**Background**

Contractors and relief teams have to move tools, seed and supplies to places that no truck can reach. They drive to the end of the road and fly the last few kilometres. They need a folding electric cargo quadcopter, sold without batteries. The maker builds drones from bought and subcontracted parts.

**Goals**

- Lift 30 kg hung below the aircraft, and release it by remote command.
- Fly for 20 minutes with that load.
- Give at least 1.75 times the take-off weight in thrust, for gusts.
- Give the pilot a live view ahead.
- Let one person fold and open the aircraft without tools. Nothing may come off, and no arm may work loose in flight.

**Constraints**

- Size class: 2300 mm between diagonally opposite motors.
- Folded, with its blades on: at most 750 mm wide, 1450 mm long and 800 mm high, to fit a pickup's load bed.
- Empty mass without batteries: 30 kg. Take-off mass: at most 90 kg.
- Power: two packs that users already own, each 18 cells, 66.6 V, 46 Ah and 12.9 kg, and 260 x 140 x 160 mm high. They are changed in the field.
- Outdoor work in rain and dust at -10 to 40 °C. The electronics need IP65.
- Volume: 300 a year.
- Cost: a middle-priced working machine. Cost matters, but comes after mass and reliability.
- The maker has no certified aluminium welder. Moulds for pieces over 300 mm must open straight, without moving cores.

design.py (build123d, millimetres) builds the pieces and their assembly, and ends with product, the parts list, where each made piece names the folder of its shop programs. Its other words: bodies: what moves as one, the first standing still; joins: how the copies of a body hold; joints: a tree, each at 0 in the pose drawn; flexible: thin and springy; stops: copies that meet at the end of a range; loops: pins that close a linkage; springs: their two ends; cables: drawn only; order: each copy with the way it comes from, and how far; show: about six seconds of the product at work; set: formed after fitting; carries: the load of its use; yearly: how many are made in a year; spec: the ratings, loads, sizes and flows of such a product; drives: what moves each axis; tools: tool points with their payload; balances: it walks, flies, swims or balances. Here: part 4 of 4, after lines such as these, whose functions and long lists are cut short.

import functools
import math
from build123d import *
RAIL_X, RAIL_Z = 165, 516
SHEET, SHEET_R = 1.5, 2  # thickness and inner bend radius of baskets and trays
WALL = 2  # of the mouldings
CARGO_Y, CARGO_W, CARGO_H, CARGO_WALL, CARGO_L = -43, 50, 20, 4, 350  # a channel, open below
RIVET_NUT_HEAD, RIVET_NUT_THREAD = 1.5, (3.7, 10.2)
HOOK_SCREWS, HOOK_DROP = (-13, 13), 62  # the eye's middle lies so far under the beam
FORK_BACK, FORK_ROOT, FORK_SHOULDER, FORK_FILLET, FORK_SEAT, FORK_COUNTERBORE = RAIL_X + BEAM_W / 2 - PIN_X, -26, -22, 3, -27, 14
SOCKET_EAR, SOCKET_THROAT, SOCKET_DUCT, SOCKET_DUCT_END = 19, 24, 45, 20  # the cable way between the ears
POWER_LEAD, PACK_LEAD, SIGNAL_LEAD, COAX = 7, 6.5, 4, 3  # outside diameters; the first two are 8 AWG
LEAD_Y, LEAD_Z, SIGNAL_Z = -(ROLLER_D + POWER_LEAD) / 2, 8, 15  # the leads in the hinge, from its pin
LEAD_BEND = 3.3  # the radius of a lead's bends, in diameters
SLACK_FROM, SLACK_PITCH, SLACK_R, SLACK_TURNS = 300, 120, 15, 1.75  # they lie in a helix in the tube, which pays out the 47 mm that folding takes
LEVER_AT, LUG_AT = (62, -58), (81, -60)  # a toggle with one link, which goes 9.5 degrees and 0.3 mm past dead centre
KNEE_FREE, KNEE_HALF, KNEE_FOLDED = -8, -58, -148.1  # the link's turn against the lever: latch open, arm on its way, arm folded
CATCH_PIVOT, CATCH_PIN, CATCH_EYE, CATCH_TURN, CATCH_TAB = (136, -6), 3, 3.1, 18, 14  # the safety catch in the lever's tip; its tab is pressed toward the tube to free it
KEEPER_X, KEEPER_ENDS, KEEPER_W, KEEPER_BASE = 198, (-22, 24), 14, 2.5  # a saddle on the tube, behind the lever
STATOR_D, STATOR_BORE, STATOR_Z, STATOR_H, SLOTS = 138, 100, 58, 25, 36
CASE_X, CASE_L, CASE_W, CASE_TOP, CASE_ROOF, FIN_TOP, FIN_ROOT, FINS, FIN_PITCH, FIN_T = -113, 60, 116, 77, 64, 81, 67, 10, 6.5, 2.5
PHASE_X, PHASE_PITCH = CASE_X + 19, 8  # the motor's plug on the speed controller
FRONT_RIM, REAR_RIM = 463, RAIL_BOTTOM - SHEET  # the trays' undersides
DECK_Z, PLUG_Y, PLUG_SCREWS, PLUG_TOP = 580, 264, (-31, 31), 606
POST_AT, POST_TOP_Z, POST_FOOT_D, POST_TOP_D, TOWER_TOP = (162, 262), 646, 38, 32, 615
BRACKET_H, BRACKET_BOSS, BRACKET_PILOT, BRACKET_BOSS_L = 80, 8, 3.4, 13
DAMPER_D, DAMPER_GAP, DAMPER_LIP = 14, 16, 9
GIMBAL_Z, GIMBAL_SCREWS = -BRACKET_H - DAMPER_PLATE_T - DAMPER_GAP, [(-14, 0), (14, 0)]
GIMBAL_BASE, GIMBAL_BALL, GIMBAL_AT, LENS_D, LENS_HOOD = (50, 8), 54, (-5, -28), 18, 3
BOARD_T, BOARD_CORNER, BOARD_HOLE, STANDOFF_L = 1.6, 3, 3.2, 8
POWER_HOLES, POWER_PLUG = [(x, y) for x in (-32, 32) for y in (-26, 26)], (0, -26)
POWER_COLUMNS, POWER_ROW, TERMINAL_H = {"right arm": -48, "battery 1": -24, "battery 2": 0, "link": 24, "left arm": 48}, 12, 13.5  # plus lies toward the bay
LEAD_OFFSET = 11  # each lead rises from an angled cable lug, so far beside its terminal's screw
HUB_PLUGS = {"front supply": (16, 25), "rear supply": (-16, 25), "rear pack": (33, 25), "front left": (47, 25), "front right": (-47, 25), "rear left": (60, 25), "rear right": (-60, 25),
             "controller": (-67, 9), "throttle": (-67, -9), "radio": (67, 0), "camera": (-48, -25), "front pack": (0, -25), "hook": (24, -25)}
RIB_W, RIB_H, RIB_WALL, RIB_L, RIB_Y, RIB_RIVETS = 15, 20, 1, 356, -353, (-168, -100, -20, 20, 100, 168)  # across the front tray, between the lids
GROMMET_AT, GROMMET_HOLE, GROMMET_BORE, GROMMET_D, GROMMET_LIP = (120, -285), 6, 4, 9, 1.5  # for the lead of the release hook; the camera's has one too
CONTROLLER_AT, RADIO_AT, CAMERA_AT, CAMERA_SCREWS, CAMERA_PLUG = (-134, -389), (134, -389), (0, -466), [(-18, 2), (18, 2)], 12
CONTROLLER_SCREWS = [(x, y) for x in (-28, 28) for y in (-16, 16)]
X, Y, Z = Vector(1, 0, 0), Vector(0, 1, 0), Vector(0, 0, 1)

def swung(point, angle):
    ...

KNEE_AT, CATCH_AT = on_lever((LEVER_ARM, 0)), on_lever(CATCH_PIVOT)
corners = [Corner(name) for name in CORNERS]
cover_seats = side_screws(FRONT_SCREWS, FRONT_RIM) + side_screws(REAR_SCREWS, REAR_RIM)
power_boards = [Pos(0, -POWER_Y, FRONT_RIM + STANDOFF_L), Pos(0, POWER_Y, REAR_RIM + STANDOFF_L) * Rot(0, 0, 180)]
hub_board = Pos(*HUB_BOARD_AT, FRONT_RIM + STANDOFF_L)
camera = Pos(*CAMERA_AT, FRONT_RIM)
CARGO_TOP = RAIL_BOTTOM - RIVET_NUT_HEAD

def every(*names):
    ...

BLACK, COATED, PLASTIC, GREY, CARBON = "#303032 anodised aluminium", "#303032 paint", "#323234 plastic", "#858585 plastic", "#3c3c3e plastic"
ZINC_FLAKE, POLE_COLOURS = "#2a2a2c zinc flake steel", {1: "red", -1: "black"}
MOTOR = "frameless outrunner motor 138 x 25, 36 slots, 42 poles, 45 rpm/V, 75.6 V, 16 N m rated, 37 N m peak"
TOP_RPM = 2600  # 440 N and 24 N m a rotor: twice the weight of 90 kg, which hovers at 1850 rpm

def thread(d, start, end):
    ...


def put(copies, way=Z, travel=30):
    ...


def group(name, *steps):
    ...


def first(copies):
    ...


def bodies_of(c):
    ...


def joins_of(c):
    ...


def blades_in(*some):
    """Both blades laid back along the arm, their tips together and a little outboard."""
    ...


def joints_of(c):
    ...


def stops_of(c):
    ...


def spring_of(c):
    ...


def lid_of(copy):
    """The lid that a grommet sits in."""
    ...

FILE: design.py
def frame_order():
    left, right = corners[0::2], corners[1::2]
    sides = lambda name, inward=1, travel=50: [put([copy for c in side for copy in c.own(name)], X * (s * inward), travel) for s, side in ((1, left), (-1, right))]
    rear_tray = group("rear tray", first(["Rear tray-1"]), put(every("Standoff")[8:] + every("Lid nut")[8:], -Z, 12), *(put([f"Clinch nut-{k + 1}"], -cover_seats[k][1], 5) for k in range(4, 8)))
    front_tray = group("front tray", first(["Front tray-1"]), put(every("Standoff")[:8] + every("Lid nut")[:8], -Z, 12), *(put([f"Clinch nut-{k + 1}"], -cover_seats[k][1], 5) for k in range(4)),
                       put(["Tray rib-1"]), put(every("Tray rivet")[:6], -Z, 10), put(["Tray keel-1"], -Z), put(every("Tray rivet")[6:], Z, 10), put(every("Grommet"), Z, 6),
                       put(["Camera bracket-1"], -Z), put(every("Bracket screw")),
                       put(every("Flight controller", "Radio"), Z, 50), put(every("Controller screw, thread lock"), -Z, 10))
    sealed = [group(lid, first([lid]), put([copy for copy in every("Power grommet", "Signal grommet") if lid_of(copy) == lid], Z, 6)) for lid in every("Power lid", "Hub lid")]
    fused = [group(f"power board {k + 1}", first([f"Power board-{k + 1}"]), put(every("Motor fuse")[2 * k :][:2], Z, 12)) for k in (0, 1)]
    skids = [step for k, side in enumerate((left, right), 1) for step in (
        group(f"skid {k}", first([f"Skid-{k}"]), *({"put": c.own("Foot"), "along": f"Skid-{k}"} for c in side)), put([f"@skid {k}"], -Z, 60))]
    tees = [step for c in corners for step in (put(c.own("Tee upper half"), c.tee_up), put(c.own("Tee lower half"), -c.tee_up), put(c.own("Tee screw", "Tee bolt"), c.tee_up, 40), put(c.own("Tee nut"), -c.tee_up, 10))]
    riveted = [group(f"basket {k + 1}", first([f"Battery basket-{k + 1}"]), *(put(every("Basket rivet")[8 * k + 4 * j :][:4], X * (1 if j == k else -1), 10) for j in (0, 1)),
                     put(every("Pack pad")[2 * k :][:2], Z, 160), {"put": every("Pack strap")[2 * k :][:2], "in_place": "threaded"}) for k in (0, 1)]
    return [first(["Crossbeam-1"]), put(["Corner block-1"], X, 45), put(["Corner block-2"], -X, 45), put(every("Side rail"), Y, 45),
            group("rear end", first(["Crossbeam-2"]), put(["Corner block-3"], X, 45), put(["Corner block-4"], -X, 45)), put(["@rear end"], Y, 45),
            put(every("Upper frame screw, thread lock")), rear_tray, put(["@rear tray"], -Z, 120), put(every("Lower frame screw, thread lock", "Rear tray screw"), -Z), put(every("Rivet nut"), -Z, 15),
            *sides("Lead plug", travel=15), *sides("Hinge fork"), *sides("Fork screw, thread lock", travel=30), *sides("Stop buffer", travel=110), put(every("Stop post"), Z, 85), *sides("Stowage clip"), *sides("Clip screw"),
            group("cargo beam", first(["Cargo beam-1"]), put(["Release hook-1"], -Z), put(every("Hook screw, thread lock"), Z, 35)), put(["@cargo beam"], -Z), put(every("Cargo beam screw, thread lock"), -Z, 35),
            put(every("Leg socket"), -Z), put(every("Leg socket screw, thread lock"), -Z, 50), *skids, *sides("Leg bolt"), *sides("Leg nut", -1, 15), put(every("Cross tube"), -Z), *tees,
            front_tray, put(["@front tray"], -Y, 80), put(every("Tray screw, thread lock")[:4] + every("Tongue screw"), -Y, 20), put(every("Tray screw, thread lock")[4:], Y, 20),
            *fused, put(["@power board 1", "@power board 2"], Z, 150), put(every("Hub board"), Z, 150), put(every("Board screw")), put(every("Lid gasket"), Z, 150), *sealed, put([f"@{lid}" for lid in every("Power lid", "Hub lid")], Z, 150), put(every("Lid screw")),
            group("camera", first(["Camera-1"]), put(["Damper plate-1"]), put(every("Camera screw")), put(every("Camera damper"), Z, 10)), put(["@camera"], -Z, 20),
            *riveted, put(["@basket 1", "@basket 2"], Z, 160), put(every("Corner plate")), put(every("Corner plate screw, thread lock", "Basket screw"))]


def arm_order(c):
    own, name, along, left = c.own, c.name, (c.at(*KNEE_AT) - c.at(*LEVER_AT)).normalized(), Z.cross(c.out)
    bearing = lambda k: [own("Bearing outer ring")[k], own("Bearing inner ring")[k]]
    return [group(f"{name} bell", first(own("Bell cap")), put(own("Motor shaft"), Z, 75), put(own("Motor rotor"), -Z), put(own("Bearing shim"), -Z, 60), put(bearing(1), -Z, 60)),
            group(f"{name} motor", first(own("Stator carrier")), put(own("Wave washer"), Z, 20), put(own("Bearing O-ring"), Z, 10), put(own("Motor stator", "Stator winding"), Z, 45), put([f"@{name} bell"], Z, 60),
                  put(bearing(0), -Z), put(own("Shaft circlip"), -Z, 12)),  # the lower bearing is pressed home on both its rings at once
            group(f"{name} lever", first(own("Latch lever")), put(own("Catch spring"), along, 25), put(own("Safety catch"), along, 20), put(own("Catch pin"), Z, 20)),
            group(f"{name} controller", first(own("Controller case")), put(own("Speed controller"), -Z), {"put": own("Potting"), "in_place": "poured"}),
            group(f"{name} pod", first(own("Motor mount")), put(own("Pod collar")), put(own("Collar screw")), put([f"@{name} motor"]), put(own("Motor screw, thread lock"), -Z, 16)),
            group(f"{name} arm", first(own("Arm socket")), put(own("Hinge bush")[:1]), put(own("Hinge bush")[1:], -Z), put(own("Arm tube"), c.out, 90), put(own("Tube pin"), -c.aside, 65),
                  put([f"@{name} pod"], c.out, 190), put(own("Key screw, thread lock"), -left, 10), put(own("Pinch screw, thread lock"), -Z), put(own("Slot edging"), Z, 40), put([f"@{name} controller"]), put(own("Case screw"), -Z, 40),
                  put(own("Pod guard"), -Z, 100), *(put([own(piece)[k]], left * s, 45) for piece in ("Guard sleeve", "Guard screw") for k, s in enumerate((1, -1))),
                  put(own("Catch keeper"), c.aside), put(own("Keeper rivet"), c.aside, 12), put(own("Latch link"), c.aside), put(own("Lug pin"), Z, 20), {"put": [f"@{name} lever"], "path": [c.out * -3, c.aside * 30]}, put(own("Knee pin"), Z, 20)),
            put([f"@{name} arm"], c.out, 120), put(own("Cable roller"), -c.aside, 60), put(own("Hinge pin"), Z, 90), put(own("Lever spacer"), c.aside), put(own("Lever pin"), Z, 90),
            put(own("Hinge washer", "Lever washer"), -Z, 5), put(own("Hinge screw, thread lock", "Lever screw, thread lock"), -Z, 14)]


def cover_order():
    steps = []
    for k, end in enumerate(("Front", "Rear"), 1):
        steps += [group(f"{end} socket", first([f"Socket housing-{k}"]), put([f"Battery socket-{k}"], -Z)),
                  group(f"{end} cover", first([f"{end} cover-1"]), put([f"@{end} socket"]), put([f"Housing screw-{2 * k - 1}", f"Housing screw-{2 * k}"], -Z, 20), *([put(every("Satellite antenna"), -Z, 120)] if k > 1 else [])),
                  put([f"@{end} cover"], Z, 170)]
    return steps + [put([f"Cover screw-{k + 1}"], way, 12) for k, (_, way) in enumerate(cover_seats)]


def blade_order():
    blades = [(c.blade(k), c.own("Blade bush")[k]) for c in corners for k in (0, 1)]
    return [put(every("Blade hub")), put(every("Hub screw, thread lock"), Z, 40), put(every("Lower blade washer")), *(group(blade, first([blade]), put([bush], Z, 20)) for blade, bush in blades),
            put([f"@{blade}" for blade, _ in blades], Z, 40), put(every("Upper blade washer")), put(every("Drag O-ring")), put(every("Blade bridge")), put(every("Blade screw, thread lock"))]


def cable(d, colour, *points):
    return {"d": d, "finish": f"{colour} rubber", "through": [[body, Vector(at), Vector(way).normalized()] for body, at, way in points]}


def terminal(end, column, pole):
    """Where a lead leaves its lug, at a screw terminal of the front (0) or rear (1) power board; pole 1 is plus."""
    return (power_boards[end] * Pos(POWER_COLUMNS[column] + LEAD_OFFSET, pole * POWER_ROW, BOARD_T + TERMINAL_H)).position


def outlet(end):
    return (power_boards[end] * Pos(*POWER_PLUG, BOARD_T + 5)).position

def hub_plug(name):
    return (hub_board * Pos(*HUB_PLUGS[name], BOARD_T + 5)).position


def over(point, z):
    return (point.X, point.Y, z)


def bent(d, *points):
    """A run in the frame: straight between its corners, which it takes in easy bends."""
    points = [Vector(p) for p in points]
    ways = [(b - a).normalized() for a, b in zip(points, points[1:])]
    run = [("frame", points[0], ways[0])]
    for corner, before, after in zip(points[1:], ways, ways[1:]):
        reach = LEAD_BEND * d * math.tan(math.radians(before.get_angle(after)) / 2)
        run += [("frame", corner - before * reach, before), ("frame", corner + after * reach, after)]
    return run + [("frame", points[-1], ways[-1])]


def lead(d, colour, *points):
    return cable(d, colour, *bent(d, *points))


RAIL_LANES = {"link": (0, -5.5), "arm": (-4.5, 2.5), "coax": (5, 2.5), "spare": (0.5, 6.5)}  # side by side in a rail's duct: outward and upward from its middle


def in_rail(sx, lane, *along):
    x, z = RAIL_LANES[lane]
    return [Vector(sx * (RAIL_X + x), y, RAIL_Z + z) for y in along]


def arm_lead(c, d, colour, z, phase, end_x, *corners):
    """Through the plug in the corner block, past the roller, round the helix in the tube and up to the speed controller; phase is where it starts in the helix."""
    arm, quarters, sway = f"{c.name} arm", round(4 * SLACK_TURNS), 2 * math.pi * SLACK_R
    spot = lambda x, y, z: (c.tube * Pos(x, y, z)).position
    helix = [(arm, spot(SLACK_FROM + SLACK_PITCH * k / 4, *swung((SLACK_R, 0), phase + 90 * k)), spot(SLACK_PITCH, *swung((0, sway), phase + 90 * k)) - spot(0, 0, 0)) for k in range(quarters + 1)]
    end_y, end_z = swung((LEAD_Z, 0), phase + 90 * quarters)
    return cable(d, colour, *bent(d, *corners, c.by(FORK_BACK + 4, LEAD_Y, z)), ("frame", c.by(FORK_SHOULDER, LEAD_Y, z), X * c.sx),
                 (arm, spot(SOCKET_THROAT, 0, z), c.out), (arm, spot(KEEPER_X, swung((LEAD_Z, 0), phase)[0], z), c.out), *helix,
                 (arm, c.in_pod(end_x - 130, end_y, end_z), c.out), (arm, c.in_pod(end_x - 28, end_y, end_z), c.out), (arm, c.in_pod(end_x, end_y, 28), Z), (arm, c.in_pod(end_x, end_y, CASE_ROOF - 12), Z))


def arm_cables(c):
    runs, end, arm, s = [], int(c.sy > 0), f"{c.name} arm", c.sx
    mouth = lambda x, z: Vector(s * x, c.by(0, LEAD_Y).Y, c.by(0, 0, z).Z)
    for pole, colour in POLE_COLOURS.items():
        start, z = terminal(end, "left arm" if c.hand > 0 else "right arm", pole), pole * LEAD_Z
        way = [over(start, 552), (s * (116 + 6 * pole), 280 - 11 * pole, 552), mouth(116 + 6 * pole, z)] if end else [over(start, mouth(0, z).Z), mouth(112, z)]
        runs.append(arm_lead(c, POWER_LEAD, colour, z, 90 * pole, CASE_X + 2, start, *way))
    start, z = hub_plug(c.name), -c.sy * SIGNAL_Z
    rail, low = in_rail(s, "arm", -362, 336), mouth(126, z)
    way = [over(start, rail[0].Z), *rail, (low.X, 336, rail[0].Z), (low.X, 298, rail[0].Z), (low.X, 298, low.Z), low] if end else [over(start, low.Z), low]
    runs.append(arm_lead(c, SIGNAL_LEAD, "grey", z, 0, CASE_X + 6, start, *way))
    dip, rise = PHASE_X + 3 * PACK_LEAD, PHASE_X + 6 * PACK_LEAD
    return runs + [cable(PACK_LEAD, colour, (arm, c.in_pod(PHASE_X, y, CASE_ROOF - 12), -Z), (arm, c.in_pod(PHASE_X, y, 48), -Z), (arm, c.in_pod(dip, y, 28.5), c.out), (arm, c.in_pod(rise, y, 48), Z), (arm, c.in_pod(rise, y, STATOR_Z - 4), Z))
                   for y, colour in ((-PHASE_PITCH, "blue"), (0, "yellow"), (PHASE_PITCH, "orange"))]


def socket_foot(end, x=0):
    return Vector(x, (2 * end - 1) * PLUG_Y, DECK_Z + 0.2)


def battery_lead(end, pole, k):
    """One of two leads a pole. Its loop lets the cover be lifted off its screws and the terminals be reached."""
    s, wide = pole * (1 - 2 * end), 7 * k
    start, to = socket_foot(end, s * (10 + wide)), terminal(end, f"battery {k + 1 if s > 0 else 2 - k}", pole)
    if end:
        loop = [over(start, 551 + 6 * k), (s * (102 + wide), 286 - 2 * wide, 562), (s * (102 + wide), 338 + wide, 560), over(to, 560)]
    else:
        top, back = 583 + 4 * pole, 538 + 4 * pole
        loop = [over(start, 553), (start.X, -312, 553), (start.X, -348, top), (start.X, -400, top), (start.X, -400, back), over(to, back)]
    return lead(PACK_LEAD, POLE_COLOURS[pole], start, *loop, to)


def cables():
    runs = [run for c in corners for run in arm_cables(c)] + [battery_lead(end, pole, k) for end in (0, 1) for pole in POLE_COLOURS for k in (0, 1)]
    arch = lambda colour, a, b: lead(SIGNAL_LEAD, colour, a, over(a, 514), over(Vector(b), 514), b)
    controller_top, radio_top = Vector(*CONTROLLER_AT, FRONT_RIM + SHEET + 20), Vector(*RADIO_AT, FRONT_RIM + SHEET + 16)
    for s, colour in POLE_COLOURS.items():
        front, rear, rail = terminal(0, "link", s), terminal(1, "link", s), in_rail(s, "link", -338, 350)
        outward, inward = ([(86, -317, 524)], [(36, 350, rail[0].Z), (5, 350, 550)]) if s > 0 else ([(-10, -345, 524), (-70, -345, 524)], [(-110, 350, rail[0].Z), (-75, 345, 550)])
        runs.append(lead(POWER_LEAD, colour, front, over(front, 524), *outward, (s * 115, rail[0].Y, rail[0].Z), *rail, *inward, over(rear, 550), rear))
        start, antenna = controller_top + Vector(10 * s, 17, 0), Vector(s * POST_AT[0], POST_AT[1], POST_TOP_Z - WALL - 36)
        across = [(-100, RIB_Y, 488), (140, RIB_Y, 488)] if s > 0 else []
        runs.append(lead(COAX, "black", start, over(start, 499), *across, *in_rail(s, "coax", -350, 334), (s * 174, 334, 572), (s * 148, 334, 572), (s * 148, 240, 572), (s * 152, 240, 596), over(antenna, 596), antenna))
    for s, colour, plug, way in ((1, "grey", "rear pack", [(126, 326, 569), (60, 300, 569), over(socket_foot(1), 566), socket_foot(1)]), (-1, "red", "rear supply", [(-100, 359, 523), (-30, 359, 540), over(outlet(1), 540), outlet(1)])):
        start, rail = hub_plug(plug), in_rail(s, "spare", -330, 350 - 9 * s)
        runs.append(lead(SIGNAL_LEAD, colour, start, over(start, 526), (start.X + s * 22, -364, 526), (rail[0].X, -366, 526), *rail, *way))
    start = hub_plug("front pack")
    runs.append(lead(SIGNAL_LEAD, "grey", start, over(start, 583), (0, -348, 583), (0, -312, 553), over(socket_foot(0), 553), socket_foot(0)))
    start, gap, inlet = hub_plug("camera"), -BRACKET_H - DAMPER_GAP / 2, GIMBAL_Z + GIMBAL_AT[1]
    loop = [(camera * Pos(0, y, z)).position for y, z in ((0, 51), (0, gap), (56, gap), (56, inlet), (GIMBAL_AT[0] + GIMBAL_BALL / 2, inlet))]  # slack, so that the dampers are free
    runs.append(lead(SIGNAL_LEAD, "white", start, over(start, loop[0].Z), *loop))
    runs += [arch("red", outlet(0), hub_plug("front supply")), arch("grey", hub_plug("radio"), radio_top + Vector(-24, -13, 0)),
             arch("grey", hub_plug("controller"), controller_top + Vector(30, 0, 0)), arch("grey", hub_plug("throttle"), controller_top + Vector(30, -18, 0))]
    start = hub_plug("hook")
    return runs + [lead(SIGNAL_LEAD, "black", start, over(start, 514), (87, start.Y, 514), (87, -405, 492), (87, -345, 492), (*GROMMET_AT, 492), (*GROMMET_AT, 446), (143, -240, 446), (143, CARGO_Y, 452), (22, CARGO_Y, 452))]


def each(some, joint, degrees):
    return {f"{c.name} {joint}": degrees for c in some}


product = {
    "name": "Folding cargo quadcopter drone, 2300 mm, 30 kg payload",
    "yearly": 300,
    # The castings of A356 are solution treated and aged to T6 before they are machined
    "pieces": {
        "Side rail": {"folder": "side_rail", "material": "aluminium 6061-T6", "finish": BLACK},
        "Crossbeam": {"folder": "crossbeam", "material": "aluminium 6061-T6", "finish": BLACK},
        "Corner block": {"folder": "corner_block", "material": "aluminium A356", "finish": COATED},
        "Corner plate": {"folder": "corner_plate", "material": "aluminium 5052-H32", "finish": BLACK},
        "Corner plate screw, thread lock": {"bought": "ISO7380 M5x16", "finish": ZINC_FLAKE},
        "Upper frame screw, thread lock": {"bought": "ISO7380 M5x12", "finish": ZINC_FLAKE},
        "Lower frame screw, thread lock": {"bought": "ISO7380 M5x12", "finish": ZINC_FLAKE},
        "Lead plug": {"folder": "lead_plug", "material": "rubber EPDM", "finish": "black rubber"},
        "Hinge fork": {"folder": "hinge_fork", "material": "aluminium A356", "finish": COATED},
        "Fork screw, thread lock": {"bought": "ISO4762 M8x30", "finish": ZINC_FLAKE},
        "Stop post": {"bought": "coiled spring pin ISO 8748 8 x 75, heavy duty", "material": "hardened stainless steel 420", "finish": "stainless steel", "grams": 20},
        "Stop buffer": {"bought": "polyurethane rubber sleeve 7.6 x 16 x 60, 90 Shore A", "material": "rubber", "finish": "black rubber", "grams": 11},
        "Stowage clip": {"folder": "stowage_clip", "material": "TPU", "finish": PLASTIC},
        "Clip screw": {"bought": "TAPPING 4.2x13", "finish": ZINC_FLAKE},
        "Rivet nut": {"bought": "blind rivet nut M6, flat head, sheet 0.5-3, steel", "material": "mild steel", "finish": "zinc steel", "grams": 4, "set": True, "threads": [thread(6, *((0, 0, z) for z in RIVET_NUT_THREAD))]},
        "Cargo beam": {"folder": "cargo_beam", "material": "aluminium 6061-T6", "finish": BLACK},
        "Cargo beam screw, thread lock": {"bought": "ISO4762 M6x16", "finish": ZINC_FLAKE},
        "Release hook": {"bought": "electric cargo release hook, 100 kg, 12 V 0.4 A", "material": "aluminium", "finish": BLACK, "grams": 180, "threads": [thread(6, (x, 0, 0), (x, 0, -14)) for x in HOOK_SCREWS]},
        "Hook screw, thread lock": {"bought": "ISO4762 M6x16", "finish": ZINC_FLAKE},
        "Battery basket": {"folder": "battery_basket", "material": "aluminium 5052-H32", "finish": BLACK},
        "Basket rivet": {"bought": "blind rivet ISO 15977 3.2 x 6, dome head, black aluminium", "material": "aluminium", "finish": BLACK, "grams": 0.35, "set": True},
        "Basket screw": {"bought": "TAPPING 4.2x9.5", "finish": ZINC_FLAKE},
        "Pack strap": {"bought": "hook-and-loop cinch strap of non-slip webbing, 25 x 1000, 1500 N", "material": "fabric", "finish": "black fabric", "grams": 28, "flexible": True},
        "Pack pad": {"bought": "self-adhesive EPDM rubber strip 25 x 3, 130 long", "material": "rubber EPDM", "finish": "black rubber", "grams": 11},
        "Leg socket": {"folder": "leg_socket", "material": "aluminium 6061-T6", "finish": BLACK},
        "Leg socket screw, thread lock": {"bought": "ISO4762 M6x16", "finish": ZINC_FLAKE},
        "Skid": {"folder": "skid", "material": "aluminium 6061-T6", "finish": BLACK},
        "Leg bolt": {"bought": "ISO7380 M5x40", "finish": ZINC_FLAKE},
        "Leg nut": {"bought": "ISO7040 M5", "finish": ZINC_FLAKE},
        "Foot": {"folder": "foot", "material": "rubber EPDM", "finish": "#2c2c2e rubber"},
        "Cross tube": {"folder": "cross_tube", "material": "aluminium 6061-T6", "finish": BLACK},
        "Tee upper half": {"folder": "tee_upper", "material": "PA6-GF30", "finish": PLASTIC},
        "Tee lower half": {"folder": "tee_lower", "material": "PA6-GF30", "finish": PLASTIC},
        "Tee screw": {"bought": "ISO4762 M4x12", "finish": ZINC_FLAKE},
        "Tee bolt": {"bought": "ISO7380 M4x35", "finish": ZINC_FLAKE},
        "Tee nut": {"bought": "ISO10511 M4", "finish": ZINC_FLAKE},
        "Front tray": {"folder": "front_tray", "material": "aluminium 5052-H32", "finish": BLACK},
        "Rear tray": {"folder": "rear_tray", "material": "aluminium 5052-H32", "finish": BLACK},
        "Tray rib": {"folder": "tray_rib", "material": "aluminium 6061-T6", "finish": BLACK},
        "Tray keel": {"folder": "tray_keel", "material": "aluminium 6061-T6", "finish": BLACK},
        "Tray rivet": {"bought": "closed-end blind rivet ISO 15973 3.2 x 8, dome head, black aluminium", "material": "aluminium", "finish": BLACK, "grams": 0.4, "set": True},
        "Tray screw, thread lock": {"bought": "ISO7380 M5x12", "finish": ZINC_FLAKE},
        "Tongue screw": {"bought": "TAPPING 4.2x9.5", "finish": ZINC_FLAKE},
        "Rear tray screw": {"bought": "TAPPING 4.2x9.5", "finish": ZINC_FLAKE},
        "Clinch nut": {"bought": "CLINCH M4"},
        "Grommet": {"bought": "rubber grommet for a 6 mm hole, 6 x 4, 1.5 mm panel", "material": "rubber", "finish": "black rubber", "grams": 0.23, "flexible": True},
        "Standoff": {"bought": "STANDOFF M3x8"},
        "Power board": {"folder": "power_board", "material": "FR4", "finish": "black plastic"},
        "Hub board": {"folder": "hub_board", "material": "FR4", "finish": "green plastic"},
        "Motor fuse": {"bought": "slow high-current board fuse, 125 A, 80 V DC, 30 x 11 x 12", "material": "PA6", "finish": "black plastic", "grams": 10},
        "Board screw": {"bought": "ISO7380 M3x6"},
        "Lid nut": {"bought": "CLINCH M4"},
        "Lid gasket": {"folder": "lid_gasket", "material": "foam", "finish": "black foam"},
        "Power lid": {"folder": "power_lid", "material": "PC V0", "finish": "clear"},
        "Hub lid": {"folder": "hub_lid", "material": "PC V0", "finish": "clear"},
        "Power grommet": {"bought": "sealing grommet for an 11 mm hole, cables of 6.5 to 7, IP67, 1.5 mm panel", "material": "rubber EPDM", "finish": "black rubber", "grams": 0.6, "flexible": True},
        "Signal grommet": {"bought": "sealing grommet for an 8 mm hole, cables of 4, IP67, 1.5 mm panel", "material": "rubber EPDM", "finish": "black rubber", "grams": 0.4, "flexible": True},
        "Lid screw": {"bought": "ISO7380 M4x8", "finish": "stainless steel"},
        "Flight controller": {"bought": "flight controller with damped inertial sensors, barometer and satellite receivers, PWM and CAN, two supply inlets, IP65, 5 V 3 W", "material": "aluminium", "finish": "aluminium", "grams": 110,
                              "threads": [thread(4, (x, y, 0), (x, y, 9)) for x, y in CONTROLLER_SCREWS]},
        "Controller screw, thread lock": {"bought": "ISO7380 M4x8", "finish": ZINC_FLAKE},
        "Radio": {"bought": "2.4 GHz control and video radio with two aerials, IP65, 12 V 4 W", "material": "ABS", "finish": PLASTIC, "grams": 70},
        "Camera bracket": {"folder": "camera_bracket", "material": "PA6-GF30", "finish": PLASTIC},
        "Bracket screw": {"bought": "TAPPING 4.2x13", "finish": ZINC_FLAKE},
        "Damper plate": {"folder": "damper_plate", "material": "aluminium 5052-H32", "finish": BLACK},
        "Camera damper": {"bought": "silicone damper ball 14 x 16 for 6 mm holes, 2 mm plates", "material": "silicone", "finish": "white rubber", "grams": 2, "flexible": True},
        "Camera": {"bought": "pilot's gimbal camera with a round head, IP65, 12 V 2 W", "material": "ABS", "finish": PLASTIC, "grams": 110, "threads": [thread(4, (x, y, 0), (x, y, 1 - GIMBAL_BASE[1])) for x, y in GIMBAL_SCREWS]},
        "Camera screw": {"bought": "ISO7380 M4x8", "finish": ZINC_FLAKE},
        "Front cover": {"folder": "front_cover", "material": "ASA", "finish": GREY},
        "Rear cover": {"folder": "rear_cover", "material": "ASA", "finish": GREY},
        "Cover screw": {"bought": "ISO7380 M4x8", "finish": "stainless steel"},
        "Socket housing": {"folder": "socket_housing", "material": "PA6-GF30 V0", "finish": PLASTIC},
        "Battery socket": {"bought": "sealed anti-spark battery socket, 2 + 4 contacts, 100 V, 200 A lasting, 400 A peak, for an 18-cell 66.6 V 46 Ah pack", "material": "PA6", "finish": "black plastic", "grams": 60},
        "Housing screw": {"bought": "TAPPING 2.9x13"},
        "Satellite antenna": {"bought": "helical GNSS antenna, 5 V 0.1 W", "material": "ABS", "finish": PLASTIC, "grams": 18},
        "Hinge pin": {"folder": "hinge_pin", "material": "stainless steel 420", "finish": "stainless steel"},
        "Cable roller": {"folder": "cable_roller", "material": "PA6", "finish": PLASTIC},
        "Hinge washer": {"bought": "large washer ISO 7093 M6, 6.4 x 18 x 1.6", "material": "stainless steel", "finish": "stainless steel", "grams": 2.8},
        "Hinge screw, thread lock": {"bought": "ISO7380 M6x12", "finish": "stainless steel"},
        "Lever pin": {"folder": "lever_pin", "material": "stainless steel 420", "finish": "stainless steel"},
        "Lever washer": {"bought": "large washer ISO 7093 M4, 4.3 x 12 x 1", "material": "stainless steel", "finish": "stainless steel", "grams": 0.8},
        "Lever screw, thread lock": {"bought": "ISO7380 M4x8", "finish": "stainless steel"},
        "Lever spacer": {"bought": "nylon spacer sleeve 8.2 x 13 x 10", "material": "PA6", "finish": PLASTIC, "grams": 1},
        "Latch lever": {"folder": "latch_lever", "material": "aluminium A356", "finish": COATED},
        "Safety catch": {"folder": "safety_catch", "material": "aluminium 7075-T6", "finish": BLACK},
        "Catch pin": {"bought": "coiled spring pin ISO 8750 3 x 18", "material": "hardened stainless steel 420", "finish": "stainless steel", "grams": 0.7},
        "Catch spring": {"folder": "catch_spring", "material": "stainless steel 304", "finish": "stainless steel"},
        "Catch keeper": {"folder": "catch_keeper", "material": "aluminium 6061-T6", "finish": BLACK},
        "Keeper rivet": {"bought": "blind rivet ISO 15983 3.2 x 8, dome head, stainless", "material": "stainless steel", "finish": "stainless steel", "grams": 0.8, "set": True},
        "Knee pin": {"bought": "coiled spring pin ISO 8748 6 x 18, heavy duty", "material": "hardened stainless steel 420", "finish": "stainless steel", "grams": 2.7},
        "Latch link": {"folder": "latch_link", "material": "stainless steel 304", "finish": "stainless steel"},
        "Lug pin": {"bought": "coiled spring pin ISO 8748 6 x 18, heavy duty", "material": "hardened stainless steel 420", "finish": "stainless steel", "grams": 2.7},
        "Arm socket": {"folder": "arm_socket", "material": "aluminium A356", "finish": COATED},
        "Hinge bush": {"bought": "flanged composite bush 12 x 14 x 9, flange 20", "material": "mild steel strip with sintered bronze and PTFE lining", "finish": "tin-plated steel", "grams": 4},
        "Arm tube CW": {"bought": "3K carbon fibre tube 50 x 46 x 808, drilled right-hand", "material": "carbon fibre", "finish": CARBON, "grams": 370},
        "Arm tube CCW": {"bought": "3K carbon fibre tube 50 x 46 x 808, drilled left-hand", "material": "carbon fibre", "finish": CARBON, "grams": 370},
        "Slot edging": {"bought": "rubber edge channel for a 2 mm panel, 140 long", "material": "rubber EPDM", "finish": "black rubber", "grams": 1.5},
        "Tube pin": {"bought": "coiled spring pin ISO 8748 5 x 60, heavy duty", "material": "hardened stainless steel 420", "finish": "stainless steel", "grams": 6.3},
        "Motor mount": {"folder": "motor_mount", "material": "aluminium 6061-T6", "finish": BLACK},
        "Pinch screw, thread lock": {"bought": "ISO4762 M5x16", "finish": ZINC_FLAKE},
        "Key screw, thread lock": {"bought": "ISO7380 M5x8", "finish": ZINC_FLAKE},
        "Pod collar": {"folder": "pod_collar", "material": "PC-ABS V0", "finish": PLASTIC},
        "Collar screw": {"bought": "ISO7380 M4x8", "finish": ZINC_FLAKE},
        "Pod guard": {"folder": "pod_guard", "material": "foam", "finish": "#323234 foam"},
        "Guard sleeve": {"bought": "aluminium spacer sleeve 4.3 x 8 x 25, black", "material": "aluminium", "finish": BLACK, "grams": 2.4},
        "Guard screw": {"bought": "ISO4762 M4x35", "finish": ZINC_FLAKE},
        "Controller case": {"folder": "controller_case", "material": "aluminium A380", "finish": COATED},
        "Case screw": {"bought": "ISO4762 M4x10", "finish": ZINC_FLAKE},
        "Speed controller": {"bought": "sensorless FOC speed controller board, 18 cells, 75.6 V, 80 A lasting, 200 A peak, PWM and CAN", "material": "FR4", "finish": "green plastic", "grams": 120},
        "Potting": {"bought": "polyurethane potting resin", "material": "polyurethane resin", "finish": "black plastic", "grams": 34},
        "Stator carrier": {"folder": "stator_carrier", "material": "aluminium 6061-T6", "finish": BLACK},
        "Motor screw, thread lock": {"bought": "ISO4762 M5x14", "finish": ZINC_FLAKE},
        "Motor stator": {"bought": MOTOR, "material": "electrical steel", "finish": "dark grey steel", "grams": 790},
        "Stator winding": {"bought": MOTOR, "material": "copper", "finish": "copper", "grams": 340},
        "Bearing outer ring": {"bought": "BEARING 6004"},
        "Wave washer": {"bought": "wave spring washer for bearing 6004, 41.6 x 35 x 0.5, 75 N", "material": "spring steel", "finish": "bright steel", "grams": 1.558, "flexible": True},
        "Bearing O-ring": {"bought": "ORING 42x1.5"},
        "Bearing inner ring": {"bought": "BEARING 6004"},
        "Motor shaft": {"folder": "motor_shaft", "material": "stainless steel 420", "finish": "stainless steel"},
        "Shaft circlip": {"bought": "shaft circlip DIN 471 20 x 1.2, groove 19 x 1.3", "material": "stainless spring steel", "finish": "stainless steel", "grams": 1.3},
        "Bearing shim": {"bought": "shim ring DIN 988 20 x 26 x 2", "material": "steel", "finish": "stainless steel", "grams": 3.4},
        "Bell cap": {"folder": "bell_cap", "material": "aluminium 6061-T6", "finish": BLACK},
        "Motor rotor": {"bought": MOTOR, "material": "steel", "finish": "#3a3a3c paint", "grams": 600},
        "Blade hub": {"folder": "blade_hub", "material": "aluminium 7075-T6", "finish": BLACK},
        "Hub screw, thread lock": {"bought": "ISO4762 M5x20", "finish": ZINC_FLAKE},
        "Lower blade washer": {"bought": "acetal thrust washer 16 x 34 x 1", "material": "acetal (POM)", "finish": "dark grey plastic", "grams": 1},
        "Upper blade washer": {"bought": "acetal thrust washer 14 x 34 x 1", "material": "acetal (POM)", "finish": "dark grey plastic", "grams": 1.1},
        "Blade bridge": {"folder": "blade_bridge", "material": "aluminium 7075-T6", "finish": BLACK},
        "Drag O-ring": {"bought": "ORING 24x2.5", "material": "rubber EPDM"},
        "Blade screw, thread lock": {"bought": "ISO4762 M8x25", "finish": "stainless steel"},
        "Blade bush": {"bought": "wrapped composite bush 14 x 16 x 15", "material": "mild steel strip with sintered bronze and PTFE lining", "finish": "tin-plated steel", "grams": 5.3},
        "Blade CW": {"bought": "carbon composite folding propeller blade 54 x 20 inch, clockwise", "material": "carbon fibre", "finish": CARBON, "grams": 220},
        "Blade CCW": {"bought": "carbon composite folding propeller blade 54 x 20 inch, anticlockwise", "material": "carbon fibre", "finish": CARBON, "grams": 220},
    },
    "bodies": {"frame": ["Crossbeam-1"], **{name: copies for c in corners for name, copies in bodies_of(c).items()}},
    "joins": [*(join for c in corners for join in joins_of(c)),
              *([*c.own("Corner block"), beam, "glue"] for c in corners for beam in (f"Side rail-{1 + (c.sx < 0)}", f"Crossbeam-{1 + (c.sy > 0)}")),  # bonded, and screwed
              *([copy, f"Side rail-{1 + k // 2}", "crimp"] for k, copy in enumerate(every("Rivet nut"))),
              *([copy, f"Battery basket-{1 + k // 8}", "stake"] for k, copy in enumerate(every("Basket rivet"))),  # blind rivets, pulled
              *([copy, "Front tray-1" if k < 4 else "Rear tray-1", "press"] for k, copy in enumerate(every("Clinch nut"))),
              *([copy, "Front tray-1" if k < 8 else "Rear tray-1", "press"] for k, copy in enumerate(every("Standoff"))),
              *([copy, "Front tray-1", "snap"] for copy in every("Grommet")),
              *([copy, plate, "snap"] for copy in every("Camera damper") for plate in every("Camera bracket", "Damper plate")),
              *([copy, f"Battery basket-{1 + k // 2}", how] for name, how in (("Pack strap", "tie"), ("Pack pad", "glue")) for k, copy in enumerate(every(name))),
              *([copy, "Front tray-1", "glue"] for copy in every("Tray rib", "Tray keel")),  # bonded, and riveted
              *([copy, "Front tray-1", "stake"] for copy in every("Tray rivet")),
              *([copy, "Front tray-1" if k < 8 else "Rear tray-1", "press"] for k, copy in enumerate(every("Lid nut"))),
              *([copy, "Front tray-1" if k < 2 else "Rear tray-1", "glue"] for k, copy in enumerate(every("Lid gasket"))),  # self-adhesive
              *([copy, lid_of(copy), "snap"] for copy in every("Power grommet", "Signal grommet")),
              ["Radio-1", "Front tray-1", "glue"],  # on double-sided damping foam, which is left out
              *([copy, f"Power board-{1 + k // 2}", "glue"] for k, copy in enumerate(every("Motor fuse"))),  # soldered
              *([copy, "Rear cover-1", "glue"] for copy in every("Satellite antenna")),
              *([f"Socket housing-{k}", copy, "glue"] for k, end in enumerate(("Front", "Rear"), 1) for copy in (f"Battery socket-{k}", f"{end} cover-1"))],  # bedded in sealant
    "joints": [joint for c in corners for joint in joints_of(c)],
    "loops": [{"between": [f"{c.name} link", f"{c.name} arm"], "at": c.at(*LUG_AT), "axis": Z} for c in corners],
    "stops": [stop for c in corners for stop in stops_of(c)],
    "springs": [spring_of(c) for c in corners],
    "drives": [{"joint": f"{c.name} rotor", "by": c.own("Motor stator", "Motor rotor"), "rated": 16, "peak": 37, "speed": TOP_RPM * 6} for c in corners],
    "tools": [{"on": "Release hook-1", "at": [0, CARGO_Y, CARGO_TOP - CARGO_WALL - HOOK_DROP - 11], "payload_kg": 30}],
    "balances": True,
    # Supply rails
    #   66.6 V (75.6 V full): two 18-cell 46 Ah packs, which the user straps in the baskets, through the two battery sockets to the power boards; 176 A in all in a hover at 90 kg, 600 A peak.
    #     The link cables in the rails put the packs in parallel. A socket bears 400 A peak for its 300, and a terminal 250 A for its 150. Unplugging both packs isolates the aircraft.
    #     Each pack has its own cell protection, thermistors, current sensor, main fuse and main switch; each motor's plus lead has a 125 A fuse on its power board.
    #     A socket's four signal contacts carry CAN and an interlock loop to the hub board. The loop runs through both sockets, so an open socket is dead, and the packs switch on only within 1 V of each other.
    #   12 V, 0.9 A: a step-down converter on the hub board, fed through the 2 A fuse on the front power board. It feeds radio, camera and release hook.
    #   5 V, 0.6 A: a second converter, fed through the 2 A fuse on the rear power board. It feeds the flight controller, and through it the antennas; a third, on the front fuse, feeds the controller's other inlet.
    # Drivers and inputs
    #   Each motor: the speed controller in its pod (44 A in hover, 150 A peak), by three 8 AWG phase leads; two 8 AWG leads and a screened signal cable reach it through the arm.
    #   Each speed controller has a PWM throttle line of its own. CAN carries only the reports of controllers and packs, at 125 kbit/s, which allows its branches of 2 m.
    #   The motors have no brake or encoder. The radio's stop command shuts the throttles, and opens the packs' main switches.
    #   Release hook: a switch on the hub board, which the flight controller works. Antennas: a coaxial cable each, through the rails.
    #   The leads are threaded through the lids' grommets before their lugs and plugs are crimped on; the sleeved barrels of the 90 degree lugs stand in the grommets. Lugs, plugs, braided sleeves at the hinges and cable ties are left out
    "cables": cables(),
    "order": [*frame_order(), *(step for c in corners for step in arm_order(c)), *cover_order(), *blade_order()],
    # The arms fold side by side, front then rear, and open the other way round
    "show": [{"move": each(corners, "rotor", 720), "seconds": 2, "steady": True},
             {"move": {**each(corners, "catch", CATCH_TURN), **blades_in(*corners[:2])}, "seconds": 0.5},
             {"move": each(corners, "link", KNEE_FREE), "seconds": 0.3},
             {"move": {**each(corners, "catch", 0), "front left link": KNEE_FOLDED}, "seconds": 0.8},
             {"move": {"rear left link": KNEE_HALF, **blades_in(corners[2])}, "seconds": 0.5},
             {"move": {"rear left link": KNEE_FOLDED}, "seconds": 0.5},
             {"move": {"front right link": KNEE_FOLDED}, "seconds": 0.8},
             {"move": {"rear right link": KNEE_HALF, **blades_in(corners[3])}, "seconds": 0.5},
             {"move": {"rear right link": KNEE_FOLDED}, "seconds": 0.5}],
    "carries": [{"on": ["Release hook-1"], "newtons": 300}, {"on": every("Battery basket"), "newtons": 270}],
    # The covers are rain hoods. What keeps out dust and jets is the sealed lid over each board, the potting of the speed controllers, and the bought units' own cases
    "spec": {"grams": 30000, "volts": 66.6, "watts": 11700, "ip": 65, "run_hours": 0.33, "use": "aircraft, outdoor", "celsius": [-10, 40], "rpm": TOP_RPM},
}
